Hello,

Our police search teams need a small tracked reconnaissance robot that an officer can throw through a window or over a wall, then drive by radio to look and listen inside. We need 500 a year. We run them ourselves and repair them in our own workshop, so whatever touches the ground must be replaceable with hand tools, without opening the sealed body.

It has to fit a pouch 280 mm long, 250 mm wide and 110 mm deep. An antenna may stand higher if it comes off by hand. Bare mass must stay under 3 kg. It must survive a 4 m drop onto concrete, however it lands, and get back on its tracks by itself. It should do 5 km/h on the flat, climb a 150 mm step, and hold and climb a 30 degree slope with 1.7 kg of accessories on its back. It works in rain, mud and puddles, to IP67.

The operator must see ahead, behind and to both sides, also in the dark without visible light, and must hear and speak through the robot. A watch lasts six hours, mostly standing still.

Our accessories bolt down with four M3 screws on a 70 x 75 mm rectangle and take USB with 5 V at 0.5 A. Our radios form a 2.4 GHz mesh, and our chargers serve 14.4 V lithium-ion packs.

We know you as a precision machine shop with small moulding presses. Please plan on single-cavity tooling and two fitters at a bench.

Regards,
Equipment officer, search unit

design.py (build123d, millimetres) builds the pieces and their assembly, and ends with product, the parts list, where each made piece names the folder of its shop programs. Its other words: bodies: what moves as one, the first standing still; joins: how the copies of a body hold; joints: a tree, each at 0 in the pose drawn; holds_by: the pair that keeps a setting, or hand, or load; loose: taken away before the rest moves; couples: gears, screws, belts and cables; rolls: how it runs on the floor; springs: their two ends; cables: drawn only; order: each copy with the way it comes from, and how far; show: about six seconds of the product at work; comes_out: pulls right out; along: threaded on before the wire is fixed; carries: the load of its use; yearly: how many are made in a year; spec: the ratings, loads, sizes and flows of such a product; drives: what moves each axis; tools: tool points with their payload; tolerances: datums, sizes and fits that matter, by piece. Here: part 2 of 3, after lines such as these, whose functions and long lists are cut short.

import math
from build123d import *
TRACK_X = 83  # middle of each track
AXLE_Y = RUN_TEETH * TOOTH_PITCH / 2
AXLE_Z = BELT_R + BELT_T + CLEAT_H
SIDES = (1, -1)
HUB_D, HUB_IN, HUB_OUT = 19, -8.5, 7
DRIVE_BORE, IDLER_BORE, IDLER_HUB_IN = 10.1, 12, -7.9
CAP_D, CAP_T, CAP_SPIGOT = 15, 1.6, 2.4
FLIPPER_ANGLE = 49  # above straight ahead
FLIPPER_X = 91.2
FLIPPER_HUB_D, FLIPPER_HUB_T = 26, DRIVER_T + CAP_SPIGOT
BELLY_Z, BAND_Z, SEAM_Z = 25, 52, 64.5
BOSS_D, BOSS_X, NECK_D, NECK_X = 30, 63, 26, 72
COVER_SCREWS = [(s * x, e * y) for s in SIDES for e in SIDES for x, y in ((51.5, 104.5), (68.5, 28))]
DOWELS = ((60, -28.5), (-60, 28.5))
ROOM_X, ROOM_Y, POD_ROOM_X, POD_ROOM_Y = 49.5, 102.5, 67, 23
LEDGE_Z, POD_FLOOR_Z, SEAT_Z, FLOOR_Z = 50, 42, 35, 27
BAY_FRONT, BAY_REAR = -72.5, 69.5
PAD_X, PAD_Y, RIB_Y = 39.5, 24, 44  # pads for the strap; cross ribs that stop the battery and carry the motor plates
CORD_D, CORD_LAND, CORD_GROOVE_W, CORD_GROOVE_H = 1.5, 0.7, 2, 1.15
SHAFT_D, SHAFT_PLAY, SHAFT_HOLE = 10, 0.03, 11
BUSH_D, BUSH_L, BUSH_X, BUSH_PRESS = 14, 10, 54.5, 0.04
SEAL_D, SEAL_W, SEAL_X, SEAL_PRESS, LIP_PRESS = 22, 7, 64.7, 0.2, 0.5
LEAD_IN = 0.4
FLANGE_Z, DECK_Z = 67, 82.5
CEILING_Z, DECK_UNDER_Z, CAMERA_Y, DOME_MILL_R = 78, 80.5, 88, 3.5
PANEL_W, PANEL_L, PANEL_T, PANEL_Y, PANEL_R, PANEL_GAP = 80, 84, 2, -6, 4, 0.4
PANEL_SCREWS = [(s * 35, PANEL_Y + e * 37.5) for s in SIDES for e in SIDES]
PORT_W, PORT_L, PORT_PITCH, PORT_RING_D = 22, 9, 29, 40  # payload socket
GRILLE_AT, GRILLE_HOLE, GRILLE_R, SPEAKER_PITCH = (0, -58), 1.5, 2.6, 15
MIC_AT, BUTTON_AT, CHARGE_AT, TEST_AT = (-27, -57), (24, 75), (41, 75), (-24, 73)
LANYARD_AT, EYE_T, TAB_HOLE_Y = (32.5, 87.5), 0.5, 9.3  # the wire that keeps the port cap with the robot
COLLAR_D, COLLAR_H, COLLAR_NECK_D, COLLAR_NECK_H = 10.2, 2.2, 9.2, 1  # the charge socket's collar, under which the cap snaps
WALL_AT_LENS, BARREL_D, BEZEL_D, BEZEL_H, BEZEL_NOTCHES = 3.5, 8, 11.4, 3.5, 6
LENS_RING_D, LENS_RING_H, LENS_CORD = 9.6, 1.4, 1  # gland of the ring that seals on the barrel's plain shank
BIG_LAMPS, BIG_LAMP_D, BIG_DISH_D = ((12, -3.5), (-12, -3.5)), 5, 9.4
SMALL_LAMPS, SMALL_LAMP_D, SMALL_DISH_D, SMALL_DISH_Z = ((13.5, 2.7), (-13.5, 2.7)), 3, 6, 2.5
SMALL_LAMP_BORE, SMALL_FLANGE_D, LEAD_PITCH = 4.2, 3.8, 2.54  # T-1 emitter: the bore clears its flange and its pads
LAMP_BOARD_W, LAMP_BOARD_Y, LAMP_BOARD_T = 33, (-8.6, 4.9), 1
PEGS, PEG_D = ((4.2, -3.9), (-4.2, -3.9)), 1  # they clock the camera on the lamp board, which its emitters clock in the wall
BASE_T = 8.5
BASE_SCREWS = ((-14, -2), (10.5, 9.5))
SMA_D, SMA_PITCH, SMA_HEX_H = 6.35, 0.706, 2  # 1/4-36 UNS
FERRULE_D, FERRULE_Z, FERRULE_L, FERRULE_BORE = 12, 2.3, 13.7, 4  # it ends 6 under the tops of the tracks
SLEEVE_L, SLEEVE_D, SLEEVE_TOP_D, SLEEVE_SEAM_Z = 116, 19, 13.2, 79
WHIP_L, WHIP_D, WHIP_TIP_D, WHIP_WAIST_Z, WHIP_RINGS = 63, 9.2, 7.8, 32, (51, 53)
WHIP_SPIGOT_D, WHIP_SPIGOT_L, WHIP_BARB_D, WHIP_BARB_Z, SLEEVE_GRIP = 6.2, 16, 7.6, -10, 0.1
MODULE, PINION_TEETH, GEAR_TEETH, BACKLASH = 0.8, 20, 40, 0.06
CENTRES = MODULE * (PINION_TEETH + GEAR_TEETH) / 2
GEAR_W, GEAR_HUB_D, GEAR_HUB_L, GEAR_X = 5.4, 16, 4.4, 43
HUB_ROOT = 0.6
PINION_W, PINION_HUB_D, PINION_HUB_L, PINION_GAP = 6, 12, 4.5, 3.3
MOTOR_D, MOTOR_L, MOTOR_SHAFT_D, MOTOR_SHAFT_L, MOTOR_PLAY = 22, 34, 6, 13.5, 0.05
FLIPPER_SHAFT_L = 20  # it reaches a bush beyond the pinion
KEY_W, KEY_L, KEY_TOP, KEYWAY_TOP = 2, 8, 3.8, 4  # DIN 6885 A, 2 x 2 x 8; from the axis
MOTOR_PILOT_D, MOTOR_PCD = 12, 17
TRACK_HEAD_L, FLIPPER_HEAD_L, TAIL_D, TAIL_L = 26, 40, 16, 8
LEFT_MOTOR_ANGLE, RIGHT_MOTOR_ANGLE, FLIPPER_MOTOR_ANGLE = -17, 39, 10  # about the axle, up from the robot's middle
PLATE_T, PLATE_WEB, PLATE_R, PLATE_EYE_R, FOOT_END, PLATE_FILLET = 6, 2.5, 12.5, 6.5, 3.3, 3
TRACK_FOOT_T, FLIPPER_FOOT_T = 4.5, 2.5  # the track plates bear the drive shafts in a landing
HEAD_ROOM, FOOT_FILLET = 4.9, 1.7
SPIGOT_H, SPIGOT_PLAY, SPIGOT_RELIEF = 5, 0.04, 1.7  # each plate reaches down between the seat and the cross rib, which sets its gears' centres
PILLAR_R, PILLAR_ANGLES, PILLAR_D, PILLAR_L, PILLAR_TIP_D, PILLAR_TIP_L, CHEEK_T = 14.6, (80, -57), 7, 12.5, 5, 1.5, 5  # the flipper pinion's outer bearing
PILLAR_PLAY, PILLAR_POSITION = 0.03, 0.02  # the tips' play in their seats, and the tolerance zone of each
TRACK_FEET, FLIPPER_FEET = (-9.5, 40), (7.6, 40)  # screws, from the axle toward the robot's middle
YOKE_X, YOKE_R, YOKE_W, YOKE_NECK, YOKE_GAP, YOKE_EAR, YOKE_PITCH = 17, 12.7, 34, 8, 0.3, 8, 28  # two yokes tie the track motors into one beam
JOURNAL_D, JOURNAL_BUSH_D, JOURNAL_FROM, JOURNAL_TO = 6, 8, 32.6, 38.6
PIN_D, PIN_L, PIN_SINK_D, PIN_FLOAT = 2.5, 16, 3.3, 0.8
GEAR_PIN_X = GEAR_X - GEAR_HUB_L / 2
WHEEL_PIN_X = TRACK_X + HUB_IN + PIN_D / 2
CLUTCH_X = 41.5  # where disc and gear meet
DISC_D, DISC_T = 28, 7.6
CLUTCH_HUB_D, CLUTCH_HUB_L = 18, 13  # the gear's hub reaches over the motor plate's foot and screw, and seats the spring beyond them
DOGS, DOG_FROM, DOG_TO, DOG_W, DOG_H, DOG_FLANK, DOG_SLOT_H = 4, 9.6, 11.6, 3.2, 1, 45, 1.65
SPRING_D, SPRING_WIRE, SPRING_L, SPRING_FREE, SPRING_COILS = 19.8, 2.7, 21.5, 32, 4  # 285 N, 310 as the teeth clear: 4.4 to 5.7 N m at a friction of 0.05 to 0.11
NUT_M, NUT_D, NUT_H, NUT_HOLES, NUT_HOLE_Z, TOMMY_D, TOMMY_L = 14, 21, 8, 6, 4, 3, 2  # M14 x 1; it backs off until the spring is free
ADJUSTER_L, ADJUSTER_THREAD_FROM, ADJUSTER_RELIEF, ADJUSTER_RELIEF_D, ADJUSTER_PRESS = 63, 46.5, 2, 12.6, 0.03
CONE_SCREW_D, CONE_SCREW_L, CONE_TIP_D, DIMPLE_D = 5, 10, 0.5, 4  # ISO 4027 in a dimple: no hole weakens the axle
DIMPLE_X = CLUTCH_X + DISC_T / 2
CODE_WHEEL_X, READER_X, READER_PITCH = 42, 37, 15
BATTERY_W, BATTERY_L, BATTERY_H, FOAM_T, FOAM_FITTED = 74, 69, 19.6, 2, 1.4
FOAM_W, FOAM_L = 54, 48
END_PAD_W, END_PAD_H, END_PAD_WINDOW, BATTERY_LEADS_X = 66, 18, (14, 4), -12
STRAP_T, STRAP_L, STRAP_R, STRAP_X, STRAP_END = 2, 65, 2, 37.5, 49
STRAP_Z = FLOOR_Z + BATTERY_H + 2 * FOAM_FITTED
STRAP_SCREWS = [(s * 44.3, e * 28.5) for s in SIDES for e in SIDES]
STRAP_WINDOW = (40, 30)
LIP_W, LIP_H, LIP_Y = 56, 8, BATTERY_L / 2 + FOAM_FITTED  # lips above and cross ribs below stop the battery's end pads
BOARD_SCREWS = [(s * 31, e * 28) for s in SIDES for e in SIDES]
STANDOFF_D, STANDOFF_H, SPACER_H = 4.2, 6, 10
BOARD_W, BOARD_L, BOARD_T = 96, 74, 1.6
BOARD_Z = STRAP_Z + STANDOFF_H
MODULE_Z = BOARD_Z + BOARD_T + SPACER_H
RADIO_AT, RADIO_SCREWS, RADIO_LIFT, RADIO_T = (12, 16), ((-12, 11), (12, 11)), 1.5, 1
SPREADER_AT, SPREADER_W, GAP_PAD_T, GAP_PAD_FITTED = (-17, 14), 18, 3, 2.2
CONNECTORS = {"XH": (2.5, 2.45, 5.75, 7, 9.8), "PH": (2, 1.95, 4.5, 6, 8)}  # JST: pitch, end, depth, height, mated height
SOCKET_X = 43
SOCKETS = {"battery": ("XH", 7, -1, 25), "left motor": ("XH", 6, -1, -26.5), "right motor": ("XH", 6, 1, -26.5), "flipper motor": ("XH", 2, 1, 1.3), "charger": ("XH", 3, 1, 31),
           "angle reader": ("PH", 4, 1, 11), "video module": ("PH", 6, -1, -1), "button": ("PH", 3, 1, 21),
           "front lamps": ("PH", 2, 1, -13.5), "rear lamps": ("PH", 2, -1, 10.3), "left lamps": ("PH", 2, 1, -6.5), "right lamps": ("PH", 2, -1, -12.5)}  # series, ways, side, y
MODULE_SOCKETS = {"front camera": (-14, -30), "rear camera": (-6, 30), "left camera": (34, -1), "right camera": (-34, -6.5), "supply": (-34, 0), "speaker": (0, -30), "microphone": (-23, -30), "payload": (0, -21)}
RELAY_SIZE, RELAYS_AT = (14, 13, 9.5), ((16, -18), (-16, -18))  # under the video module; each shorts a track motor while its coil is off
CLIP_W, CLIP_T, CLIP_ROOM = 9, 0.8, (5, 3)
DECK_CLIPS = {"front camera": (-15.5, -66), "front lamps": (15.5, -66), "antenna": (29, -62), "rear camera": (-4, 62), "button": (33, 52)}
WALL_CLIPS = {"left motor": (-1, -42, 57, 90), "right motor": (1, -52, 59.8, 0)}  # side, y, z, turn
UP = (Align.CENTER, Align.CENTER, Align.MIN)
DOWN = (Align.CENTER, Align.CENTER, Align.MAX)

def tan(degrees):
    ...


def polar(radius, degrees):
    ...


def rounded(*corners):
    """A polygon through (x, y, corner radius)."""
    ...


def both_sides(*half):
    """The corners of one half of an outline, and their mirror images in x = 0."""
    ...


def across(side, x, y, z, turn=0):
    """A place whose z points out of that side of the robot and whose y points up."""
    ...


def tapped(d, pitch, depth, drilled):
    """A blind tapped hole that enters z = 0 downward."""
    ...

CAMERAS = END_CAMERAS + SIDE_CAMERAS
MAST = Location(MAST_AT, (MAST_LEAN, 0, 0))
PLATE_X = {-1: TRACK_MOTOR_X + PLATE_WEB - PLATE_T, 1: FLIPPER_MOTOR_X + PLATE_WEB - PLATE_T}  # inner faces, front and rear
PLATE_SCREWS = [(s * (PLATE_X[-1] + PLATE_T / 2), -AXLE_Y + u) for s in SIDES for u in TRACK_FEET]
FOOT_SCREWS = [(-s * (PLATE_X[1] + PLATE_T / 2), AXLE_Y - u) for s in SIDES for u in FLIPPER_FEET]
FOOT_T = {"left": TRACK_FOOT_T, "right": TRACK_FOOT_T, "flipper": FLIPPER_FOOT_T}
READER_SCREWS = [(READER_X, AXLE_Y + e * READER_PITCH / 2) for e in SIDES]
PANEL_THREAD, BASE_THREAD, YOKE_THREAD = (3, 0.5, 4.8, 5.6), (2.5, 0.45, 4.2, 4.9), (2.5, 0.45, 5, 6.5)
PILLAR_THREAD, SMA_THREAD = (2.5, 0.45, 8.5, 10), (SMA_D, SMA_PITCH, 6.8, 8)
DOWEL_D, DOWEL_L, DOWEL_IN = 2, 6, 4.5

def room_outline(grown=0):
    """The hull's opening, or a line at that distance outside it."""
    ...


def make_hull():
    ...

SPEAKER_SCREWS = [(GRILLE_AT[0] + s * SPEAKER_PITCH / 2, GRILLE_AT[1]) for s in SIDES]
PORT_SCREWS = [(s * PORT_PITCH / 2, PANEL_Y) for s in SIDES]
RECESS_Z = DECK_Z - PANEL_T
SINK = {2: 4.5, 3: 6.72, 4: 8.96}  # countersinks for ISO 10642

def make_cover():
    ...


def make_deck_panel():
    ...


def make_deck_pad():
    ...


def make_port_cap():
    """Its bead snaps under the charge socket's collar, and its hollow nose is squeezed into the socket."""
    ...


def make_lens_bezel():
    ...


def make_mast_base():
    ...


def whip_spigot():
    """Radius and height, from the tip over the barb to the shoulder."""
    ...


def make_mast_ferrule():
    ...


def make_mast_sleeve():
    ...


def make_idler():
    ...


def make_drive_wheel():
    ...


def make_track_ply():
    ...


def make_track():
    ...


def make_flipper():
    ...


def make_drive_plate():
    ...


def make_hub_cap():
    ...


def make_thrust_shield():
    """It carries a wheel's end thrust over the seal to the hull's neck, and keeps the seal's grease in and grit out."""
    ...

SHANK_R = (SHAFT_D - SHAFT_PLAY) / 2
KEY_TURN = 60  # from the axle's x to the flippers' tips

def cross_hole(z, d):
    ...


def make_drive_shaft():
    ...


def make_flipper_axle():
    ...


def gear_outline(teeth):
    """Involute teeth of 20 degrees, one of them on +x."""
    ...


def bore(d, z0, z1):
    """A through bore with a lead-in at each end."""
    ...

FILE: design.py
def hub_root(part, d, z):
    return [e for e in part.edges().filter_by(GeomType.CIRCLE) if abs(e.radius - d / 2) < 0.01 and abs(e.center().Z - z) < 0.01]


def make_pinion():
    with BuildPart() as pinion:
        extrude(gear_outline(PINION_TEETH), amount=PINION_W)
        Cylinder(PINION_HUB_D / 2, PINION_HUB_L, align=DOWN)
        fillet(hub_root(pinion, PINION_HUB_D, 0), HUB_ROOT)
        add(bore(MOTOR_SHAFT_D, -PINION_HUB_L, PINION_W), mode=Mode.SUBTRACT)
        Box(KEYWAY_TOP, KEY_W, 2 * PINION_W, align=(Align.MIN, Align.CENTER, Align.CENTER), mode=Mode.SUBTRACT)
        with Locations(Location((0, 0, -PINION_HUB_L / 2), (-90, 0, 0))):  # M3 set screw
            Cylinder(1.5, PINION_HUB_D, align=UP, mode=Mode.SUBTRACT)
    return pinion.part


def make_drive_gear():
    with BuildPart() as gear:
        extrude(gear_outline(GEAR_TEETH), amount=GEAR_W)
        Cylinder(GEAR_HUB_D / 2, GEAR_HUB_L, align=DOWN)
        fillet(hub_root(gear, GEAR_HUB_D, 0), HUB_ROOT)
        add([bore(SHAFT_D, -GEAR_HUB_L, GEAR_W), cross_hole(GEAR_PIN_X - GEAR_X, PIN_D)], mode=Mode.SUBTRACT)
    return gear.part


def dog(root, height):
    """A radial face tooth on z = 0 with round ends, its flanks leaning in; if it is high enough they meet in a ridge."""
    top = max(round(root / 2 - height * tan(DOG_FLANK), 6), 0)
    with BuildPart() as tooth:
        with Locations((DOG_FROM, 0), (DOG_TO, 0)):
            Cone(root / 2, top, height, align=UP)
        with BuildSketch(Plane.YZ.offset(DOG_FROM)):
            Polygon(*dict.fromkeys(((-root / 2, 0), (root / 2, 0), (top, height), (-top, height))), align=None)
        extrude(amount=DOG_TO - DOG_FROM)
    return tooth.part


def make_clutch_gear():
    with BuildPart() as gear:
        extrude(gear_outline(GEAR_TEETH), amount=GEAR_W)
        Cylinder(CLUTCH_HUB_D / 2, CLUTCH_HUB_L, align=DOWN)
        fillet(hub_root(gear, CLUTCH_HUB_D, 0), HUB_ROOT)
        add(bore(NUT_M, -CLUTCH_HUB_L, GEAR_W), mode=Mode.SUBTRACT)
        with Locations(Pos(0, 0, GEAR_W) * FLIP), PolarLocations(0, DOGS):
            add(dog(2 * DOG_SLOT_H * tan(DOG_FLANK), DOG_SLOT_H), mode=Mode.SUBTRACT)
    return gear.part


def make_clutch_disc():
    with BuildPart() as disc:
        Cylinder(DISC_D / 2, DISC_T, align=DOWN)
        with PolarLocations(0, DOGS):
            add(dog(DOG_W, DOG_H))
        add(bore(NUT_M, -DISC_T, 0), mode=Mode.SUBTRACT)
        with Locations(Location((0, 0, -DISC_T / 2), (-90, 0, 0))):  # M5
            Cylinder(CONE_SCREW_D / 2, DISC_D, align=UP, mode=Mode.SUBTRACT)
    return disc.part


def adjuster_profile():
    """From the thread, over its relief and the shank that carries spring and gear, to the seat that is pressed into the disc."""
    crest, relief, shank, seat = NUT_M / 2, ADJUSTER_RELIEF_D / 2, (NUT_M - 0.05) / 2, (NUT_M + ADJUSTER_PRESS) / 2
    groove = ADJUSTER_THREAD_FROM - ADJUSTER_RELIEF
    return ((relief, ADJUSTER_L), (crest, ADJUSTER_L - crest + relief), (crest, ADJUSTER_THREAD_FROM), (relief, ADJUSTER_THREAD_FROM), (relief, groove), (shank, groove),
            (shank, DISC_T), (seat, DISC_T - 0.3), (seat, 0.6), (seat - 0.2, 0))


def make_clutch_adjuster():
    with BuildPart() as adjuster:
        with BuildSketch(Plane.XZ):
            Polygon((0, 0), *reversed(adjuster_profile()), (0, ADJUSTER_L), align=None)
        revolve(axis=Axis.Z)
        add(bore(SHAFT_D + SHAFT_PLAY, 0, ADJUSTER_L), mode=Mode.SUBTRACT)
        with Locations(Location((0, 0, DISC_T / 2), (-90, 0, 0))):  # the clutch screw passes here
            Cylinder(CONE_SCREW_D / 2 + 0.25, NUT_M, align=UP, mode=Mode.SUBTRACT)
    return adjuster.part


NUT_RIM = [Rot(0, 0, 360 * k / NUT_HOLES) * Location((0, NUT_D / 2, NUT_HOLE_Z), (-90, 0, 0)) for k in range(NUT_HOLES)]


def make_clutch_nut():
    """A tommy bar turns it; a set screw locks it."""
    with BuildPart() as tommy:
        with BuildSketch(Plane.XZ):
            Polygon((0, 1), (0, -TOMMY_L - TOMMY_D / 2 * tan(31)), (TOMMY_D / 2, -TOMMY_L), (TOMMY_D / 2, 1), align=None)
        revolve(axis=Axis.Z)
    with BuildPart() as nut:
        Cylinder(NUT_D / 2, NUT_H, align=UP)
        chamfer(nut.edges().filter_by(GeomType.CIRCLE), 0.3)
        Cylinder(NUT_M / 2, NUT_H, align=UP, mode=Mode.SUBTRACT)
        with Locations(NUT_RIM[0]):  # M3
            Cylinder(1.5, NUT_D / 2, align=DOWN, mode=Mode.SUBTRACT)
        with Locations(*NUT_RIM[1:]):
            add(tommy.part, mode=Mode.SUBTRACT)
    return nut.part


def make_clutch_spring():
    """The room that its coils fill when fitted."""
    with BuildPart() as spring:
        Cylinder(SPRING_D / 2, SPRING_L, align=UP)
        Cylinder(SPRING_D / 2 - SPRING_WIRE, SPRING_L, align=UP, mode=Mode.SUBTRACT)
    return spring.part


# ---- Motor plates: the origin is on the axle, z = 0 is the inner face
SOLE = SEAT_Z - AXLE_Z
MOTOR_SCREWS = [polar(MOTOR_PCD / 2, 90 + 120 * k) for k in range(3)]
# For each plate: which way the robot's middle lies in x, the motor's angle, the screws' places, and whether it carries a bush
PLATES = {"left": (1, LEFT_MOTOR_ANGLE, TRACK_FEET, True), "right": (-1, RIGHT_MOTOR_ANGLE, TRACK_FEET, True), "flipper": (1, FLIPPER_MOTOR_ANGLE, FLIPPER_FEET, False)}


def motor_centre(which):
    hand, angle = PLATES[which][:2]
    x, y = polar(CENTRES, angle)
    return hand * x, y


PILLARS = [polar(PILLAR_R, angle) for angle in PILLAR_ANGLES]


def spigot_flank(u, way):
    """From the sole down the face that bears on a bay's wall at u, with a relief for the wall's edge and a lead-in; the spigot lies toward way."""
    face, r = u + way * SPIGOT_PLAY / 2, SPIGOT_RELIEF
    back, land, end = face + way * (r + 0.1), SOLE - 2 * r - 0.2, SOLE - SPIGOT_H
    return ((back, SOLE, r), (back, land, r), (face, land, 0), (face, end + LEAD_IN, 0), (face + way * LEAD_IN, end, 0))


def plate_outline(which, pillars=True):
    hand, angle, feet, bushed = PLATES[which]
    (x, y), foot, r, end = polar(CENTRES, angle), SOLE + FOOT_T[which], PLATE_R, SOLE - SPIGOT_H
    toe, heel = feet[0] - FOOT_END, feet[1] + FOOT_END
    instep, ankle = (feet[0] + HEAD_ROOM, foot, FOOT_FILLET), (feet[1] - HEAD_ROOM, foot, FOOT_FILLET)  # the fillets end clear of the screws' heads
    if which == "left":
        belly = ((x - r / 2, y - r, 7), (x + r / 2, y - r, 7))
        top = ((x + r + 1, PLATE_EYE_R, 10), (-PLATE_EYE_R, PLATE_EYE_R, PLATE_EYE_R), (-PLATE_EYE_R, -1, 6))
    elif which == "right":  # it arches over the left motor's encoder
        under_x, under_y = polar(CENTRES, LEFT_MOTOR_ANGLE)
        arch = TAIL_D / 2 + 1
        belly = ((under_x - arch, end, 0), (under_x - arch, under_y + arch, arch - 0.5), (under_x + arch, under_y + arch, arch - 0.5), (under_x + arch, end, 0))
        top = ((ankle[0], 4, 8), (x + r - 2, y + r, 11), (x - r + 3, y + r, 11), (-PLATE_EYE_R, 3, 8), (-PLATE_EYE_R, -1, 6))
    elif pillars:  # it rises to carry the upper pillar of the pinion's steady
        belly, crown = (), y + PILLAR_R + PILLAR_D / 2 + 1
        top = ((x + r + 0.5, y + 6, 10), (x + 6, crown, 4), (x - 3, crown, 4), (x - r - 0.5, y + 6, 10))
    else:
        belly, top = (), ((x + r + 0.5, y + r, r - 1), (x - r - 0.5, y + r, r - 1))
    near, far = spigot_flank(AXLE_Y - (-BAY_FRONT if bushed else BAY_REAR), 1), spigot_flank(AXLE_Y - RIB_Y, -1)
    corners = ((toe, SOLE, 0), *near, *belly, *reversed(far), (heel, SOLE, 0), (heel, foot, 0), ankle, *top, instep, (toe, foot, 0))
    return rounded(*[(hand * a, b, radius) for a, b, radius in corners])


def foot_holes(which):
    hand, angle, feet, bushed = PLATES[which]
    return [Location((hand * u, SOLE, PLATE_T / 2), (-90, 0, 0)) for u in feet]


def motor_plate(which):
    bushed = PLATES[which][3]
    with BuildPart() as plate:
        extrude(plate_outline(which), amount=PLATE_T)
        with Locations(motor_centre(which)):
            Cylinder(MOTOR_D / 2 + 0.2, PLATE_T - PLATE_WEB, align=UP, mode=Mode.SUBTRACT)
            Cylinder(MOTOR_PILOT_D / 2, PLATE_T, align=UP, mode=Mode.SUBTRACT)
            with Locations(*MOTOR_SCREWS):
                Cylinder(1.35, PLATE_T, align=UP, mode=Mode.SUBTRACT)
        if bushed:
            with Locations((0, 0, PLATE_T)):
                CounterSinkHole(JOURNAL_BUSH_D / 2, JOURNAL_BUSH_D / 2 + 0.3, PLATE_T, 90)
        else:
            with Locations((*motor_centre(which), PLATE_T)), Locations(*PILLARS):
                CounterBoreHole(1.35, PILLAR_TIP_D / 2, PILLAR_TIP_L + 0.2, PLATE_T)
        with Locations(*foot_holes(which)):
            Cylinder(1.7, FOOT_T[which], align=UP, mode=Mode.SUBTRACT)
    return plate.part


def make_left_motor_plate():
    return motor_plate("left")


def make_right_motor_plate():
    return motor_plate("right")


def make_flipper_motor_plate():
    return motor_plate("flipper")


def make_motor_steady():
    """It carries the flipper motor's tail in a landing."""
    with BuildPart() as steady:
        extrude(plate_outline("flipper", pillars=False), amount=PLATE_T)
        with Locations((*motor_centre("flipper"), PLATE_T)):
            CounterSinkHole(MOTOR_D / 2, MOTOR_D / 2 + 0.3, PLATE_T, 90)
        with Locations(*foot_holes("flipper")):
            Cylinder(1.7, FLIPPER_FOOT_T, align=UP, mode=Mode.SUBTRACT)
    return steady.part


def cheek_outline():
    with BuildSketch() as cheek:
        Polygon((-3, 0), *reversed(PILLARS), align=None)
        offset(amount=PILLAR_D / 2 + 0.3)
    return cheek.sketch


def make_pinion_steady():
    """It carries the flipper motor's shaft beyond the pinion, and takes two thirds of the tooth force. Its origin is on the motor's axis, in the plate's outer face."""
    with BuildPart() as steady:
        extrude(Plane.XY.offset(PILLAR_L) * cheek_outline(), amount=CHEEK_T)
        with Locations(*PILLARS):
            Cylinder(PILLAR_D / 2, PILLAR_L, align=UP)
            Cylinder((PILLAR_TIP_D - PILLAR_PLAY) / 2, PILLAR_TIP_L, align=DOWN)
            with Locations(Location((0, 0, -PILLAR_TIP_L), (180, 0, 0))):
                add(tapped(*PILLAR_THREAD), mode=Mode.SUBTRACT)
        chamfer(steady.edges().group_by(Axis.Z)[0].filter_by(lambda e: e.radius > 2), 0.3)
        with Locations((0, 0, PILLAR_L)):
            Cylinder(JOURNAL_BUSH_D / 2, CHEEK_T, align=UP, mode=Mode.SUBTRACT)
            Cone(JOURNAL_BUSH_D / 2 + 0.3, JOURNAL_BUSH_D / 2, 0.3, align=UP, mode=Mode.SUBTRACT)
    return steady.part


# The yoke's and its cap's origin is on the upper motor's axis
LOWER_MOTOR = Vector(polar(CENTRES, LEFT_MOTOR_ANGLE)) - Vector(polar(CENTRES, RIGHT_MOTOR_ANGLE))
YOKE_SCREWS = [Location((s * YOKE_PITCH / 2, 0, PLATE_T / 2), (-90, 0, 0)) for s in SIDES]


def yoke_outline():
    half, top, front, bottom = YOKE_W / 2, -YOKE_GAP / 2, LOWER_MOTOR.X - YOKE_R, LOWER_MOTOR.Y - YOKE_R
    with BuildSketch() as yoke:
        add(rounded((half, top, 0), (-half, top, 0), (-half, -9, 3), (front, -17, 4), (front, bottom, YOKE_R - 0.2), (half, bottom, YOKE_R - 0.2)))
        with Locations((0, 0), LOWER_MOTOR):
            Circle(MOTOR_D / 2, mode=Mode.SUBTRACT)
        with Locations(LOWER_MOTOR / 2):
            Rectangle(YOKE_NECK, YOKE_NECK, rotation=math.degrees(math.atan2(LOWER_MOTOR.Y, LOWER_MOTOR.X)), mode=Mode.SUBTRACT)
    return yoke.sketch


def make_motor_yoke():
    with BuildPart() as yoke:
        extrude(yoke_outline(), amount=PLATE_T)
        with Locations(*[place * Pos(0, 0, -YOKE_GAP / 2) for place in YOKE_SCREWS]):
            add(tapped(*YOKE_THREAD), mode=Mode.SUBTRACT)
    return yoke.part


def yoke_cap_outline():
    half, split = YOKE_W / 2, YOKE_GAP / 2
    with BuildSketch() as cap:
        add(rounded(*both_sides((half, split, 0), (half, split + YOKE_EAR, 0), (10, split + YOKE_EAR, 3), (5.3, YOKE_R, 8))))
        Circle(MOTOR_D / 2, mode=Mode.SUBTRACT)
    return cap.sketch


def make_yoke_cap():
    with BuildPart() as cap:
        extrude(yoke_cap_outline(), amount=PLATE_T)
        with Locations(*YOKE_SCREWS):
            Cylinder(1.35, YOKE_R, align=UP, mode=Mode.SUBTRACT)
    return cap.part


# ---- Battery strap, pads and boards
def make_battery_strap():
    """Its origin is under the middle of its top."""
    drop, t, r = SEAT_Z - STRAP_Z, STRAP_T, STRAP_R
    with BuildPart() as strap:
        extrude(Plane.XZ * rounded(*both_sides((STRAP_X, 0, r), (STRAP_X, drop, r + t), (STRAP_END, drop, 0), (STRAP_END, drop + t, 0), (STRAP_X + t, drop + t, r), (STRAP_X + t, t, r + t))), amount=STRAP_L / 2, both=True)
        extrude(Plane.YZ * rounded(*both_sides((LIP_Y, 0, r), (LIP_Y, -LIP_H, 0), (LIP_Y + t, -LIP_H, 0), (LIP_Y + t, t, r + t))), amount=LIP_W / 2, both=True)
        with Locations(*[(x, y, drop) for x, y in STRAP_SCREWS]):
            Cylinder(1.7, t, align=UP, mode=Mode.SUBTRACT)
        with Locations(*BOARD_SCREWS):
            Cylinder(STANDOFF_D / 2, t, align=UP, mode=Mode.SUBTRACT)
        with BuildSketch():
            RectangleRounded(*STRAP_WINDOW, 6)
        extrude(amount=t, mode=Mode.SUBTRACT)
    return strap.part


def make_battery_pad():
    with BuildPart() as pad:
        with BuildSketch():
            RectangleRounded(FOAM_W, FOAM_L, 4)
        extrude(amount=FOAM_T)
    return pad.part


def make_battery_end_pad():
    """It cushions and insulates the cells' ends; the leads pass its window."""
    with BuildPart() as pad:
        with BuildSketch():
            RectangleRounded(END_PAD_W, END_PAD_H, 4)
            with Locations((BATTERY_LEADS_X, 0)):
                SlotOverall(*END_PAD_WINDOW, mode=Mode.SUBTRACT)
        extrude(amount=FOAM_T)
    return pad.part


def main_board_outline():
    with BuildSketch() as outline:
        RectangleRounded(BOARD_W, BOARD_L, 3)
    return outline.sketch


def make_main_board():
    with BuildPart() as board:
        extrude(main_board_outline(), amount=BOARD_T)
        with Locations(*BOARD_SCREWS):
            Cylinder(1.6, BOARD_T, align=UP, mode=Mode.SUBTRACT)
    return board.part


def lamp_board_outline():
    x, (low, high) = LAMP_BOARD_W / 2, LAMP_BOARD_Y
    return rounded(*both_sides((x, low, 1), (x, high, 1)))


def make_lamp_board():
    """Its underside, with the lamps, lies against the wall."""
    with BuildPart() as board:
        extrude(lamp_board_outline(), amount=LAMP_BOARD_T)
        Cylinder(BARREL_D / 2 + 0.1, LAMP_BOARD_T, align=UP, mode=Mode.SUBTRACT)
        with Locations(*PEGS):
            Cylinder(PEG_D / 2 + 0.05, LAMP_BOARD_T, align=UP, mode=Mode.SUBTRACT)
    return board.part


# ---- Bought: fasteners, bushes and seals
SCREW_HEADS = {2.5: (4.7, 1.4, 1.5), 3: (5.7, 1.65, 2)}  # ISO 7380: diameter, height, key
SUNK_KEYS = {2: 1.3, 3: 2, 4: 2.5}


def key_socket(across_flats, top, depth):
    with BuildPart() as socket:
        with BuildSketch(Plane.XY.offset(top)):
            RegularPolygon(across_flats / 2, 6, major_radius=False)
        extrude(amount=-depth)
    return socket.part


def make_button_screw(d, length):
    head, high, key = SCREW_HEADS[d]
    with BuildPart() as screw:
        with BuildSketch(Plane.XZ):
            with BuildLine():
                Polyline((0.3 * head, high), (0, high), (0, -length), (0.38 * d, -length), (d / 2, 0.12 * d - length), (d / 2, 0), (head / 2, 0), (head / 2, 0.15 * high))
                RadiusArc((head / 2, 0.15 * high), (0.3 * head, high), -0.55 * head)
            make_face()
        revolve(axis=Axis.Z)
        add(key_socket(key, high, 0.65 * high), mode=Mode.SUBTRACT)
    return screw.part


def make_sunk_screw(d, length):
    with BuildPart() as screw:
        with BuildSketch(Plane.XZ):
            Polygon((0, 0), (0, -length), (0.4 * d, -length), (d / 2, 0.1 * d - length), (d / 2, (d - SINK[d]) / 2), (SINK[d] / 2, 0), align=None)
        revolve(axis=Axis.Z)
        add(key_socket(SUNK_KEYS[d], 0, 0.4 * d), mode=Mode.SUBTRACT)
    return screw.part


def make_cap_screw(length):
    with BuildPart() as screw:
        Cylinder(1.9, 2, align=UP)
        Cylinder(1, length, align=DOWN)
        add(key_socket(1.5, 2, 1.1), mode=Mode.SUBTRACT)
    return screw.part


def make_set_screw():
    with BuildPart() as screw:
        Cylinder(1.5, 3, align=DOWN)
        chamfer(screw.edges().sort_by(Axis.Z)[0], 0.35)
        add(key_socket(1.5, 0, 1.2), mode=Mode.SUBTRACT)
    return screw.part


def make_cone_screw():
    """Its origin is the apex of its point."""
    tip, r = CONE_TIP_D / 2, CONE_SCREW_D / 2
    with BuildPart() as screw:
        with BuildSketch(Plane.XZ):
            Polygon((0, tip), (tip, tip), (r, r), (r, tip + CONE_SCREW_L), (0, tip + CONE_SCREW_L), align=None)
        revolve(axis=Axis.Z)
        add(key_socket(2.5, tip + CONE_SCREW_L, 3), mode=Mode.SUBTRACT)
    return screw.part


def make_cable_clip():
    """The leads run along x."""
    wide, high = CLIP_ROOM
    with BuildPart() as clip:
        Box(CLIP_W, CLIP_W, CLIP_T, align=UP)
        Box(3, wide + 2 * CLIP_T, high + 2 * CLIP_T, align=UP)
        with Locations((0, 0, CLIP_T)):
            Box(3, wide, high, align=UP, mode=Mode.SUBTRACT)
            Box(3, wide, CLIP_T, align=(Align.CENTER, Align.MIN, Align.MIN), mode=Mode.SUBTRACT)
    return clip.part


def make_lanyard_eye():
    with BuildPart() as eye:
        with BuildSketch():
            Circle(2.5)
            Rectangle(6, 1.6, align=(Align.MAX, Align.CENTER))
            Circle(1.35, mode=Mode.SUBTRACT)
        extrude(amount=EYE_T)
        with Locations((-4.5, 0)):  # crimp
            Box(3, 1.6, 1.6, align=UP)
    return eye.part


def make_nut(d, across_flats, high):
    with BuildPart() as nut:
        with BuildSketch():
            RegularPolygon(across_flats / 2, 6, major_radius=False)
            Circle(d / 2, mode=Mode.SUBTRACT)
        extrude(amount=high)
    return nut.part


def make_dowel():
    with BuildPart() as dowel:
        Cylinder(DOWEL_D / 2, DOWEL_L, align=UP)
        chamfer(dowel.edges().filter_by(GeomType.CIRCLE), 0.2)
    return dowel.part


def make_spring_pin(d):
    with BuildPart() as pin:
        Cylinder(d / 2, PIN_L)
        chamfer(pin.edges().filter_by(GeomType.CIRCLE), 0.25)
        Cylinder(0.3 * d, PIN_L, mode=Mode.SUBTRACT)
        with Locations((d / 2, 0, 0)):
            Box(d, 0.3, PIN_L, mode=Mode.SUBTRACT)
    return pin.part


def make_sleeve(bore_d, d, length):
    """A bush, washer or clinch standoff."""
    with BuildPart() as sleeve:
        Cylinder(d / 2, length, align=UP)
        Cylinder(bore_d / 2, length, align=UP, mode=Mode.SUBTRACT)
    return sleeve.part


def make_flanged_bush(bore_d, flange_d, length):
    with BuildPart() as bush:
        with Locations((0, 0, 1)):
            Cylinder((bore_d + 2 + BUSH_PRESS) / 2, length, align=DOWN)
        chamfer(bush.edges().sort_by(Axis.Z)[0], LEAD_IN)
        Cylinder(flange_d / 2, 1, align=UP)
        with Locations((0, 0, 1)):
            CounterSinkHole(bore_d / 2 + 0.01, bore_d / 2 + 0.6, length, 90)
    return bush.part


def make_spacer():
    with BuildPart() as spacer:
        add(key_socket(5.5, SPACER_H, SPACER_H))
        Cylinder(1.5, 6, align=DOWN)
        with Locations((0, 0, SPACER_H)):
            Cylinder(1.5, 6, align=DOWN, mode=Mode.SUBTRACT)
    return spacer.part


def make_shaft_seal():
    """Its closed back lies on z = 0, toward the dry inside: the water's pressure shuts the main lip."""
    r, h, w = (SHAFT_D - LIP_PRESS) / 2, (SEAL_D + SEAL_PRESS - SHAFT_D + LIP_PRESS) / 2, SEAL_W
    ring = [(0.93, 0), (1, 0.1), (1, 0.9), (0.93, 1), (0.76, 1), (0.72, 0.95), (0.72, 0.28)]
    lips = [(0.3, 0.28), (0.25, 0.42), (0.38, 0.62), (0.36, 0.88), (0.3, 0.95), (0.23, 0.95), (0, 0.72), (0.205, 0.28), (0.205, 0.18), (0, 0.1), (0, 0.04), (0.22, 0)]
    with BuildPart() as seal:
        with BuildSketch(Plane.XZ):
            Polygon(*[(r + a * h, b * w) for a, b in ring], *[(r + a * w, b * w) for a, b in lips], align=None)
        revolve(axis=Axis.Z)
    return seal.part


def make_o_ring(bore_d, cord):
    with BuildPart() as ring:
        Torus((bore_d + cord) / 2, cord / 2)
    return ring.part


def make_cord_seal():
    """An O-ring, as it lies in the hull's groove."""
    path = room_outline(CORD_LAND + CORD_GROOVE_W / 2).wire()
    with BuildPart() as seal:
        with BuildSketch(Plane(path @ 0, z_dir=path % 0)):
            Circle(CORD_D / 2)
        sweep(path=path)
    return seal.part


# ---- Bought: drives and sensors
def make_gearmotor(head, tail):
    """Gearhead, motor and encoder; the gearhead's face lies on z = 0."""
    with BuildPart() as motor:
        for z, length in ((0, head), (-head, MOTOR_L)):
            with BuildPart() as can:
                with Locations((0, 0, z)):
                    Cylinder((MOTOR_D - MOTOR_PLAY) / 2, length, align=DOWN)
                chamfer(can.edges().filter_by(GeomType.CIRCLE), 0.3)
        Cylinder(TAIL_D / 2, head + MOTOR_L + tail, align=DOWN)
        Cylinder(MOTOR_PILOT_D / 2 - 0.02, 1.5, align=UP)
        Cylinder(MOTOR_SHAFT_D / 2 + 0.03, 12, mode=Mode.SUBTRACT)
        with Locations(*MOTOR_SCREWS):
            Cylinder(1.25, 4.5, align=DOWN, mode=Mode.SUBTRACT)
    return motor.part


def make_gearmotor_shaft(length):
    with BuildPart() as shaft:
        with Locations((0, 0, length)):
            Cylinder(MOTOR_SHAFT_D / 2 - 0.01, length + 5.9, align=DOWN)
        with BuildSketch(Plane.YZ):
            with Locations((0, MOTOR_SHAFT_L - 1 - KEY_L / 2)):
                SlotOverall(KEY_L, KEY_W - 0.02, rotation=90)
        extrude(amount=KEY_TOP)
    return shaft.part


def make_code_wheel():
    with BuildPart() as code:
        Cylinder(12, 0.8, align=UP)
        Cylinder(8, 7, align=UP)
        Cylinder(SHAFT_D / 2, 7, align=UP, mode=Mode.SUBTRACT)
        with Locations(Location((0, 0, 4), (-90, 0, 0))):
            Cylinder(1.5, 8, align=UP, mode=Mode.SUBTRACT)
    return code.part


def make_angle_reader():
    with BuildPart() as reader:
        with BuildSketch():
            RectangleRounded(7, READER_PITCH + 6.4, 1)
            with GridLocations(0, READER_PITCH, 1, 2):
                Circle(1.6, mode=Mode.SUBTRACT)
        extrude(amount=2)
        Box(7, 9, 5.5, align=UP)
    return reader.part


CAMERA_L = 8


def make_camera():
    """Its shoulder bears on the lamp board; its M8 x 0.5 barrel passes the wall."""
    with BuildPart() as camera:
        with Locations((0, 0, -LAMP_BOARD_T)):
            Box(10, 9.6, CAMERA_L, align=DOWN)
            Cylinder(BARREL_D / 2, LAMP_BOARD_T + WALL_AT_LENS + BEZEL_H - 0.6, align=UP)
            with Locations(*PEGS):
                Cylinder(PEG_D / 2, LAMP_BOARD_T - 0.1, align=UP)
        with Locations((0, 0, WALL_AT_LENS + 1)):
            Cylinder(BARREL_D / 2 - 0.7, BEZEL_H, align=UP, mode=Mode.SUBTRACT)
    return camera.part


def make_camera_lens():
    with BuildPart() as lens:
        with Locations((0, 0, WALL_AT_LENS + 1)):
            Cylinder(BARREL_D / 2 - 0.7, 2, align=UP)
        fillet(lens.edges().sort_by(Axis.Z)[-1], 1)
    return lens.part


def make_emitter(d, length, flange_d):
    with BuildPart() as emitter:
        Cylinder(flange_d / 2, 1, align=UP)
        Cylinder(d / 2, length - d / 2, align=UP)
        with Locations((0, 0, length - d / 2)):
            Sphere(d / 2)
    return emitter.part


# ---- Bought: supply, modules and deck fittings
def make_battery():
    """Four 18650 cells side by side in shrink sleeve."""
    with BuildPart() as pack:
        with BuildSketch(Plane.XZ):
            RectangleRounded(BATTERY_W, BATTERY_H, 9.5, align=(Align.CENTER, Align.MIN))
        extrude(amount=BATTERY_L / 2, both=True)
    return pack.part


def connector_outline(series, ways, inset):
    """A socket's outside, or its keyed mouth; the row of contacts runs along y."""
    pitch, end, depth = CONNECTORS[series][:3]
    with BuildSketch() as outline:
        Rectangle(depth - 2 * inset, (ways - 1) * pitch + 2 * end - 2 * inset)
        with Locations((depth / 2, 0)):
            Rectangle(1.5, 1.4, align=(Align.MAX, Align.CENTER))
    return outline.sketch


def make_socket(series, ways):
    high = CONNECTORS[series][3]
    with BuildPart() as socket:
        extrude(connector_outline(series, ways, 0), amount=high)
        extrude(Plane.XY.offset(2) * connector_outline(series, ways, 0.7), amount=high, mode=Mode.SUBTRACT)
    return socket.part


def make_plug(series, ways):
    high, mated = CONNECTORS[series][3:]
    with BuildPart() as plug:
        extrude(Plane.XY.offset(2) * connector_outline(series, ways, 0.7), amount=mated - 2)
        extrude(Plane.XY.offset(mated) * connector_outline(series, ways, 0.2), amount=-1)
    return plug.part


def make_motor_relay():
    with BuildPart() as relay:
        Box(*RELAY_SIZE, align=UP)
        chamfer(relay.edges().group_by(Axis.Z)[-1], 0.3)
    return relay.part


def make_video_module():
    with BuildPart() as module:
        with BuildSketch():
            RectangleRounded(74, 66, 3)
        extrude(amount=BOARD_T)
        with Locations(*[(x, y, BOARD_T) for x, y in MODULE_SOCKETS.values()]):
            Box(5, 5, 2.4, align=UP)
        with Locations((*SPREADER_AT, 0)):  # processor and heat spreader
            Box(SPREADER_W, SPREADER_W, CEILING_Z - GAP_PAD_FITTED - MODULE_Z, align=UP)
        with Locations((-15, -12, BOARD_T), (18, -20, BOARD_T)):  # memory and video decoder
            Box(13, 11, 1.2, align=UP)
        with Locations((*RADIO_AT, 0)):
            with Locations((0, -12)):  # the radio card's socket
                Box(26, 4, BOARD_T + RADIO_LIFT, align=UP)
            with Locations(*RADIO_SCREWS):
                Cylinder(2, BOARD_T + RADIO_LIFT, align=UP)
                Cylinder(1, BOARD_T + RADIO_LIFT, align=UP, mode=Mode.SUBTRACT)
        with Locations(*BOARD_SCREWS):
            Cylinder(1.6, BOARD_T, align=UP, mode=Mode.SUBTRACT)
    return module.part


def make_radio():
    with BuildPart() as radio:
        Box(30, 27, RADIO_T, align=UP)
        with Locations((-1.5, -1, 0)):
            Box(23, 17, RADIO_T + 2, align=UP)
        with Locations((12.5, -7, 0)):  # antenna socket
            Cylinder(1.2, RADIO_T + 2, align=UP)
        with Locations(*RADIO_SCREWS):
            Cylinder(1.1, RADIO_T, align=UP, mode=Mode.SUBTRACT)
    return radio.part


def make_gap_pad():
    with BuildPart() as pad:
        Box(SPREADER_W, SPREADER_W, GAP_PAD_T, align=UP)
    return pad.part


def make_speaker():
    with BuildPart() as speaker:
        with BuildSketch():
            SlotOverall(SPEAKER_PITCH + 6, 13)
        extrude(amount=-5.5)
        Cylinder(4.5, 1, align=DOWN, mode=Mode.SUBTRACT)
        with GridLocations(SPEAKER_PITCH, 0, 2, 1):
            Cylinder(1, 5, align=DOWN, mode=Mode.SUBTRACT)
    return speaker.part


def make_microphone():
    with BuildPart() as microphone:
        Cylinder(5.5, 1.6, align=UP)
        fillet(microphone.edges().sort_by(Axis.Z)[-1], 1.2)
        Cylinder(4, 7, align=DOWN)
        with Locations((0, 0, 1.6)):
            Cylinder(1.5, 0.6, align=DOWN, mode=Mode.SUBTRACT)
    return microphone.part


def make_payload_socket():
    with BuildPart() as socket:
        with BuildSketch():
            RectangleRounded(PORT_PITCH + 6, PORT_L + 2, 2)
            with GridLocations(PORT_PITCH, 0, 2, 1):
                Circle(1, mode=Mode.SUBTRACT)
        extrude(amount=-4)
        with BuildSketch():
            SlotOverall(PORT_W, PORT_L)
            with GridLocations(2.5, 2.5, 6, 2):
                Circle(0.6, mode=Mode.SUBTRACT)
        extrude(amount=RECESS_Z - CEILING_Z - 0.2)
    return socket.part


def make_switch():
    with BuildPart() as switch:
        Cylinder(7, 1.5, align=UP)
        chamfer(switch.edges().sort_by(Axis.Z)[-1], 0.8)
        Cylinder(6, 12, align=DOWN)
        Cylinder(5, 18, align=DOWN)
        with GridLocations(5, 0, 2, 1):  # tabs
            Box(0.5, 2.2, 23, align=DOWN)
        with Locations((0, 0, -2.6)):
            Cylinder(4.6, 9, align=UP, mode=Mode.SUBTRACT)
    return switch.part


def make_switch_button():
    with BuildPart() as button:
        with Locations((0, 0, -1)):
            Cylinder(4.5, 2.8, align=UP)
        fillet(button.edges().sort_by(Axis.Z)[-1], 0.25)
    return button.part


def make_charge_socket():
    with BuildPart() as socket:
        Cylinder(COLLAR_NECK_D / 2, COLLAR_NECK_H, align=UP)
        with Locations((0, 0, COLLAR_NECK_H)):
            Cylinder(COLLAR_D / 2, COLLAR_H - COLLAR_NECK_H, align=UP)
        chamfer(socket.edges().sort_by(Axis.Z)[-1], 0.3)
        Cylinder(4, 12, align=DOWN)
        with GridLocations(4, 0, 2, 1):  # tags
            Box(0.3, 1.6, 17, align=DOWN)
        with Locations((0, 0, COLLAR_H - 9)):
            Cylinder(1.95, 9, align=UP, mode=Mode.SUBTRACT)
            Cylinder(0.65, 8, align=UP)
    return socket.part


JACK_TOP, JACK_TAIL, PLUG_L = SMA_HEX_H + 6, -4.5, 7.5


def make_antenna_jack():
    with BuildPart() as jack:
        add(key_socket(8, SMA_HEX_H, SMA_HEX_H))
        with Locations((0, 0, JACK_TAIL)):
            Cylinder(SMA_D / 2, JACK_TOP - JACK_TAIL, align=UP)
    return jack.part


def make_antenna_plug():
    with BuildPart() as plug:
        Cylinder(FERRULE_BORE / 2 + 0.04, PLUG_L, align=UP)
        chamfer(plug.edges().sort_by(Axis.Z)[-1], LEAD_IN)
    return plug.part

def make_whip():
    tip = WHIP_TIP_D / 2
    rings = [(tip - deep, z + up, 0) for z in WHIP_RINGS for deep, up in ((0, -0.4), (0.35, 0), (0, 0.4))]
    with BuildPart() as whip:
        with BuildSketch(Plane.XZ):
            add(rounded((0, -WHIP_SPIGOT_L, 0), *[(r, z, 0) for r, z in whip_spigot()], (WHIP_D / 2, 0, 0), (tip, WHIP_WAIST_Z, 0), *rings, (tip, WHIP_L, 3.4), (0, WHIP_L, 0)))
        revolve(axis=Axis.Z)
    return whip.part


# ---- Places
FLIP = Rot(0, 180, 0)
ACROSS_SHAFT = Rot(-90, 0, 0)  # z along a shaft's cross holes
DRIVES = [across(s, 0, -AXLE_Y, AXLE_Z) for s in SIDES]
REARS = [across(s, 0, AXLE_Y, AXLE_Z) for s in SIDES]
FLIPPERS = [across(s, FLIPPER_X, AXLE_Y, AXLE_Z, 90 + s * (90 - FLIPPER_ANGLE)) for s in SIDES]
AXLE_TURN = FLIPPER_ANGLE - KEY_TURN
AXLE = across(-1, 0, AXLE_Y, AXLE_Z, AXLE_TURN)
SPRING_X = CLUTCH_X - GEAR_W - CLUTCH_HUB_L - SPRING_L
PLATE_AT = {"left": DRIVES[0] * Pos(0, 0, PLATE_X[-1]), "right": DRIVES[1] * Pos(0, 0, PLATE_X[-1]), "flipper": REARS[1] * Pos(0, 0, PLATE_X[1])}
MOTOR_AT = {which: place * Pos(*motor_centre(which), PLATE_T - PLATE_WEB) for which, place in PLATE_AT.items()}
YOKES = [DRIVES[0] * Pos(*polar(CENTRES, RIGHT_MOTOR_ANGLE), s * YOKE_X - PLATE_T / 2) for s in SIDES]
PINION_STEADY = MOTOR_AT["flipper"] * Pos(0, 0, PLATE_WEB)
CLIPS = [Location((x, y, DECK_UNDER_Z), (180, 0, 90)) for x, y in DECK_CLIPS.values()] + [across(s, ROOM_X, y, z, turn) * FLIP for s, y, z, turn in WALL_CLIPS.values()]
BATTERY_Z = FLOOR_Z + FOAM_FITTED + BATTERY_H / 2
CODE_WHEEL = AXLE * FLIP * Pos(0, 0, CODE_WHEEL_X)
CAPS = [place * Pos(0, 0, TRACK_X + HUB_OUT) for place in DRIVES] + [place * Pos(0, 0, FLIPPER_HUB_T) for place in FLIPPERS]
RADIO = Pos(*RADIO_AT, MODULE_Z + BOARD_T + RADIO_LIFT)
SOCKET_KINDS = {"Battery": ("XH", 7), "Motor": ("XH", 6), "Charger": ("XH", 3), "Power": ("XH", 2), "Video": ("PH", 6), "Signal": ("PH", 4), "Button": ("PH", 3), "Lamp": ("PH", 2)}


def meshed(which):
    """A motor's shaft, turned so that its pinion's teeth stand in the gear's gaps."""
    x, y = motor_centre(which)
    gear = AXLE_TURN if which == "flipper" else 0
    return MOTOR_AT[which] * Rot(0, 0, 3 * math.degrees(math.atan2(y, x)) + 180 + 180 / PINION_TEETH - 2 * gear)


def sockets(kind):
    return [Pos(s * SOCKET_X, y, BOARD_Z + BOARD_T) * Rot(0, 0, 90 - 90 * s) for series, ways, s, y in SOCKETS.values() if (series, ways) == SOCKET_KINDS[kind]]


def at(places, z):
    return [Pos(x, y, z) for x, y in places]


if __name__ == "__main__":
    track, idler, drive_wheel, flipper, drive_plate, hub_cap = make_track(), make_idler(), make_drive_wheel(), make_flipper(), make_drive_plate(), make_hub_cap()
    drive_shaft, drive_gear, pinion, thrust_shield = make_drive_shaft(), make_drive_gear(), make_pinion(), make_thrust_shield()
    lens_bezel, lamp_board, battery_pad, motor_yoke, yoke_cap = make_lens_bezel(), make_lamp_board(), make_battery_pad(), make_motor_yoke(), make_yoke_cap()
    track_motor, motor_shaft, camera, camera_lens = make_gearmotor(TRACK_HEAD_L, TAIL_L), make_gearmotor_shaft(MOTOR_SHAFT_L), make_camera(), make_camera_lens()
    big_emitter, small_emitter, lens_ring = make_emitter(BIG_LAMP_D, 7.5, BIG_LAMP_D), make_emitter(SMALL_LAMP_D, 4.6, SMALL_FLANGE_D), make_o_ring(BARREL_D - 0.2, LENS_CORD)
    bush, shaft_seal, thrust_washer = make_sleeve(SHAFT_D, BUSH_D + BUSH_PRESS, BUSH_L), make_shaft_seal(), make_sleeve(SHAFT_D + 0.2, 18, 1)
    idler_bush, journal_bush = make_flanged_bush(SHAFT_D, 18, 7), make_flanged_bush(JOURNAL_D, 12, 6)
    pin, set_screw, dowel, standoff, spacer, panel_nut = make_spring_pin(PIN_D), make_set_screw(), make_dowel(), make_sleeve(3, STANDOFF_D, STANDOFF_H), make_spacer(), make_nut(8, 10, 2)
    m25x6, m25x8, m25x12, m3x5, m3x6, m3x8, m3x10 = [make_button_screw(*size) for size in ((2.5, 6), (2.5, 8), (2.5, 12), (3, 5), (3, 6), (3, 8), (3, 10))]
    sunk_m2, sunk_m3, cap_m2x4 = make_sunk_screw(2, 6), make_sunk_screw(3, 8), make_cap_screw(4)
    track_ply, end_pad, clip, motor_relay = make_track_ply(), make_battery_end_pad(), make_cable_clip(), make_motor_relay()
    socket, plug = [{kind: make(*size) for kind, size in SOCKET_KINDS.items()} for make in (make_socket, make_plug)]
    assembly = Compound(children=[
        Location() * make_hull(),  # Hull-1
        Location() * make_cover(),  # Cover-1
        Pos(0, 0, SEAM_Z - CORD_GROOVE_H + CORD_D / 2) * make_cord_seal(),  # Cord seal-1
        *[place * dowel for place in at(DOWELS, SEAM_Z - DOWEL_IN)],  # Dowel
        *[place * m25x8 for place in at(COVER_SCREWS, FLANGE_Z)],  # Cover screw
        *[place * Pos(0, 0, BUSH_X) * bush for place in DRIVES + REARS],  # Wall bush
        *[place * Pos(0, 0, SEAL_X) * shaft_seal for place in DRIVES + REARS],  # Shaft seal
        # Track drives
        PLATE_AT["left"] * make_left_motor_plate(),  # Left motor plate-1
        PLATE_AT["right"] * make_right_motor_plate(),  # Right motor plate-1
        *[PLATE_AT[which] * Pos(0, 0, PLATE_T) * journal_bush for which in ("left", "right")],  # Journal bush
        *[MOTOR_AT[which] * track_motor for which in ("left", "right")],  # Track motor
        *[meshed(which) * motor_shaft for which in ("left", "right")],  # Track motor shaft
        *[place * Pos(x, y, PLATE_WEB) * m25x6 for place in MOTOR_AT.values() for x, y in MOTOR_SCREWS],  # Motor screw
        *[meshed(which) * Pos(0, 0, PINION_GAP + PINION_HUB_L) * pinion for which in PLATES],  # Pinion
        *[meshed(which) * Pos(0, PINION_HUB_D / 2 - 0.01, PINION_GAP + PINION_HUB_L / 2) * ACROSS_SHAFT * set_screw for which in PLATES],  # Pinion screw
        *[place * m3x10 for place in at(PLATE_SCREWS, SEAT_Z + TRACK_FOOT_T)],  # Plate screw
        *[place * m3x8 for place in at(FOOT_SCREWS, SEAT_Z + FLIPPER_FOOT_T)],  # Foot screw
        *[place * motor_yoke for place in YOKES],  # Motor yoke
        *[place * yoke_cap for place in YOKES],  # Yoke cap
        *[place * screw * Pos(0, 0, YOKE_GAP / 2 + YOKE_EAR) * m25x12 for place in YOKES for screw in YOKE_SCREWS],  # Yoke screw
        *[place * drive_shaft for place in DRIVES],  # Drive shaft
        *[place * Pos(0, 0, GEAR_X) * drive_gear for place in DRIVES],  # Drive gear
        *[place * Pos(0, 0, ROOM_X - 1) * thrust_washer for place in DRIVES],  # Thrust washer
        *[place * Pos(0, 0, GEAR_PIN_X) * ACROSS_SHAFT * pin for place in DRIVES],  # Gear pin
        *[place * Pos(0, 0, WHEEL_PIN_X) * ACROSS_SHAFT * pin for place in DRIVES],  # Wheel pin
        *[place * Pos(0, 0, TRACK_X) * drive_wheel for place in DRIVES],  # Drive wheel
        *[place * Pos(0, 0, NECK_X) * thrust_shield for place in DRIVES + REARS],  # Thrust shield
        *[place * Pos(0, 0, TRACK_X) * idler for place in REARS],  # Idler
        *[place * end * idler_bush for place in REARS for end in (Pos(0, 0, TRACK_X + IDLER_HUB_IN) * FLIP, Pos(0, 0, TRACK_X + HUB_OUT))],  # Idler bush
        *[across(s, TRACK_X, 0, AXLE_Z) * track for s in SIDES],  # Track
        *[across(s, TRACK_X, 0, AXLE_Z) * track_ply for s in SIDES],  # Track ply
        # Flipper drive
        PLATE_AT["flipper"] * make_flipper_motor_plate(),  # Flipper motor plate-1
        MOTOR_AT["flipper"] * make_gearmotor(FLIPPER_HEAD_L, 0),  # Flipper motor-1
        meshed("flipper") * make_gearmotor_shaft(FLIPPER_SHAFT_L),  # Flipper motor shaft-1
        PINION_STEADY * make_pinion_steady(),  # Pinion steady-1
        PINION_STEADY * Pos(0, 0, PILLAR_L) * FLIP * journal_bush,  # Steady bush-1
        *[PINION_STEADY * place * FLIP * m25x12 for place in at(PILLARS, -PLATE_T)],  # Steady screw
        REARS[1] * Pos(0, 0, -PLATE_X[1] - PLATE_T) * make_motor_steady(),  # Motor steady-1
        AXLE * make_flipper_axle(),  # Flipper axle-1
        AXLE * Pos(0, 0, CLUTCH_X) * FLIP * make_clutch_disc(),  # Clutch disc-1
        AXLE * Pos(0, 0, CLUTCH_X - GEAR_W) * make_clutch_gear(),  # Clutch gear-1
        AXLE * Pos(0, 0, SPRING_X) * make_clutch_spring(),  # Clutch spring-1
        AXLE * Pos(0, 0, SPRING_X - NUT_H) * make_clutch_nut(),  # Clutch nut-1
        AXLE * Pos(0, NUT_M / 2 + 3, SPRING_X - NUT_H + NUT_HOLE_Z) * ACROSS_SHAFT * set_screw,  # Clutch nut screw-1
        AXLE * Pos(0, 0, CLUTCH_X + DISC_T) * FLIP * make_clutch_adjuster(),  # Clutch adjuster-1
        AXLE * Pos(0, SHANK_R - DIMPLE_D / 2, DIMPLE_X) * ACROSS_SHAFT * make_cone_screw(),  # Clutch screw-1
        CODE_WHEEL * make_code_wheel(),  # Code wheel-1
        CODE_WHEEL * Pos(0, (SHAFT_D - SHAFT_PLAY) / 2 + 3, 4) * ACROSS_SHAFT * set_screw,  # Code wheel screw-1
        Pos(READER_X, AXLE_Y, SEAT_Z) * make_angle_reader(),  # Angle reader-1
        *[place * m3x6 for place in at(READER_SCREWS, SEAT_Z + 2)],  # Reader screw
        *[place * drive_plate for place in FLIPPERS],  # Drive plate
        *[place * flipper for place in FLIPPERS],  # Flipper
        *[place * hub_cap for place in CAPS],  # Hub cap
        *[place * Pos(0, 0, CAP_T) * sunk_m3 for place in CAPS],  # Hub screw
        # Cameras: front, rear, left, right
        *[place * camera for place in CAMERAS],  # Camera
        *[place * camera_lens for place in CAMERAS],  # Camera lens
        *[place * Pos(0, 0, WALL_AT_LENS - LENS_RING_H + LENS_CORD / 2) * lens_ring for place in CAMERAS],  # Lens ring
        *[place * Pos(0, 0, WALL_AT_LENS) * lens_bezel for place in CAMERAS],  # Lens bezel
        *[place * FLIP * lamp_board for place in CAMERAS],  # Lamp board
        *[place * Pos(x, y) * big_emitter for place in CAMERAS for x, y in BIG_LAMPS],  # Flood emitter
        *[place * Pos(x, y) * small_emitter for place in CAMERAS for x, y in SMALL_LAMPS],  # Spot emitter
        # Battery and boards
        *[Pos(0, 0, z) * battery_pad for z in (FLOOR_Z, STRAP_Z - FOAM_T)],  # Battery pad
        Pos(0, 0, FLOOR_Z + FOAM_FITTED) * make_battery(),  # Battery-1
        *[Location((0, e * BATTERY_L / 2, BATTERY_Z), (-90 * e, 0, 0)) * end_pad for e in SIDES],  # Battery end pad
        Pos(0, 0, STRAP_Z) * make_battery_strap(),  # Battery strap-1
        *[place * m3x6 for place in at(STRAP_SCREWS, SEAT_Z + STRAP_T)],  # Strap screw
        *[place * standoff for place in at(BOARD_SCREWS, STRAP_Z)],  # Standoff
        Pos(0, 0, BOARD_Z) * make_main_board(),  # Main board-1
        *[place * socket["Battery"] for place in sockets("Battery")],  # Battery socket
        *[place * socket["Motor"] for place in sockets("Motor")],  # Motor socket
        *[place * socket["Power"] for place in sockets("Power")],  # Power socket
        *[place * socket["Signal"] for place in sockets("Signal")],  # Signal socket
        *[place * socket["Lamp"] for place in sockets("Lamp")],  # Lamp socket
        *[place * socket["Charger"] for place in sockets("Charger")],  # Charger socket
        *[place * socket["Video"] for place in sockets("Video")],  # Video socket
        *[place * socket["Button"] for place in sockets("Button")],  # Button socket
        *[place * plug["Battery"] for place in sockets("Battery")],  # Battery plug
        *[place * plug["Motor"] for place in sockets("Motor")],  # Motor plug
        *[place * plug["Power"] for place in sockets("Power")],  # Power plug
        *[place * plug["Signal"] for place in sockets("Signal")],  # Signal plug
        *[place * plug["Lamp"] for place in sockets("Lamp")],  # Lamp plug
        *[place * plug["Charger"] for place in sockets("Charger")],  # Charger plug
        *[place * plug["Video"] for place in sockets("Video")],  # Video plug
        *[place * plug["Button"] for place in sockets("Button")],  # Button plug
        *[place * motor_relay for place in at(RELAYS_AT, BOARD_Z + BOARD_T)],  # Motor relay
        *[place * spacer for place in at(BOARD_SCREWS, BOARD_Z + BOARD_T)],  # Spacer
        Pos(0, 0, MODULE_Z) * make_video_module(),  # Video module-1
        *[place * m3x6 for place in at(BOARD_SCREWS, MODULE_Z + BOARD_T)],  # Module screw
        RADIO * make_radio(),  # Radio-1
        *[RADIO * place * cap_m2x4 for place in at(RADIO_SCREWS, RADIO_T)],  # Radio screw
        Pos(*SPREADER_AT, CEILING_Z - GAP_PAD_FITTED) * make_gap_pad(),  # Gap pad-1
        *[place * clip for place in CLIPS],  # Cable clip
        # Deck
        Pos(*GRILLE_AT, DECK_UNDER_Z) * make_speaker(),  # Speaker-1
        *[place * sunk_m2 for place in at(SPEAKER_SCREWS, DECK_Z)],  # Speaker screw
        Pos(*MIC_AT, DECK_Z) * make_microphone(),  # Microphone-1
        Pos(*MIC_AT, DECK_UNDER_Z - 2) * panel_nut,  # Microphone nut-1
        Pos(*BUTTON_AT, DECK_Z) * make_switch(),  # Power switch-1
        Pos(*BUTTON_AT, DECK_Z) * make_switch_button(),  # Power button-1
        Pos(*BUTTON_AT, DECK_UNDER_Z - 3) * Rot(0, 0, 30) * make_nut(12, 14, 3),  # Power switch nut-1
        Pos(*CHARGE_AT, DECK_Z) * make_charge_socket(),  # Charge socket-1
        Pos(*CHARGE_AT, DECK_UNDER_Z - 2) * Rot(0, 0, 30) * panel_nut,  # Charge socket nut-1
        Pos(*CHARGE_AT, DECK_Z) * make_port_cap(),  # Port cap-1
        Pos(*LANYARD_AT, DECK_Z) * make_lanyard_eye(),  # Lanyard eye-1
        Pos(*LANYARD_AT, DECK_Z + EYE_T) * m25x6,  # Lanyard screw-1
        Pos(*TEST_AT, DECK_Z) * make_sunk_screw(4, 8),  # Leak-test screw-1
        Pos(0, PANEL_Y, CEILING_Z) * make_payload_socket(),  # Payload socket-1
        *[place * sunk_m2 for place in at(PORT_SCREWS, RECESS_Z)],  # Payload socket screw
        Pos(0, PANEL_Y, RECESS_Z - CORD_GROOVE_H + CORD_D / 2) * make_o_ring(PORT_RING_D, CORD_D),  # Panel ring-1
        Pos(0, PANEL_Y, RECESS_Z) * make_deck_panel(),  # Deck panel-1
        *[place * m3x5 for place in at(PANEL_SCREWS, DECK_Z - 1)],  # Panel screw
        Pos(0, 0, DECK_Z) * make_deck_pad(),  # Deck pad-1
        # Mast
        MAST * make_antenna_jack(),  # Antenna jack-1
        MAST * make_mast_base(),  # Mast base-1
        *[MAST * place * m25x12 for place in at(BASE_SCREWS, BASE_T)],  # Base screw
        MAST * Pos(0, 0, FERRULE_Z) * make_mast_ferrule(),  # Mast ferrule-1
        MAST * Pos(0, 0, JACK_TOP) * make_antenna_plug(),  # Antenna plug-1
        MAST * Pos(0, 0, BASE_T) * make_mast_sleeve(),  # Mast sleeve-1
        MAST * Pos(0, 0, BASE_T + SLEEVE_L) * make_whip(),  # Whip-1
    ])


# ---- The product
def copies(name, *numbers):
    return [f"{name}-{n}" for n in numbers]


def every(name, count):
    return copies(name, *range(1, count + 1))


def point(place, x=0, y=0, z=0):
    return [round(v, 3) for v in (place * Pos(x, y, z)).position]


def way(place, x=0, y=0, z=0):
    return [round(a - b, 4) for a, b in zip(point(place, x, y, z), point(place))]


def made(name, material, finish):
    return {name: {"folder": name.lower().replace(" ", "_"), "material": material, "finish": finish}}


def bought(names, sold_as, material=None, finish="stainless steel", grams=None, *threads, **more):
    words = {"bought": sold_as, "material": material, "finish": finish, "grams": grams, "threads": list(threads), **more}
    return {name: {key: value for key, value in words.items() if value} for name in names.split(", ")}


def thread(male, d, pitch, start, end, x=0, y=0):
    return {"male": male, "d": d, "pitch": pitch, "from": [x, y, start], "to": [x, y, end]}


def put(names, source, travel=40):
    return {"put": [names] if isinstance(names, str) else names, "from": list(source), "travel": travel}


def led(names, *path):
    return {"put": [names] if isinstance(names, str) else names, "path": [list(move) for move in path]}


def group(name, first, *steps):
    return {"group": name, "steps": [{"put": [first] if isinstance(first, str) else first}, *steps]}
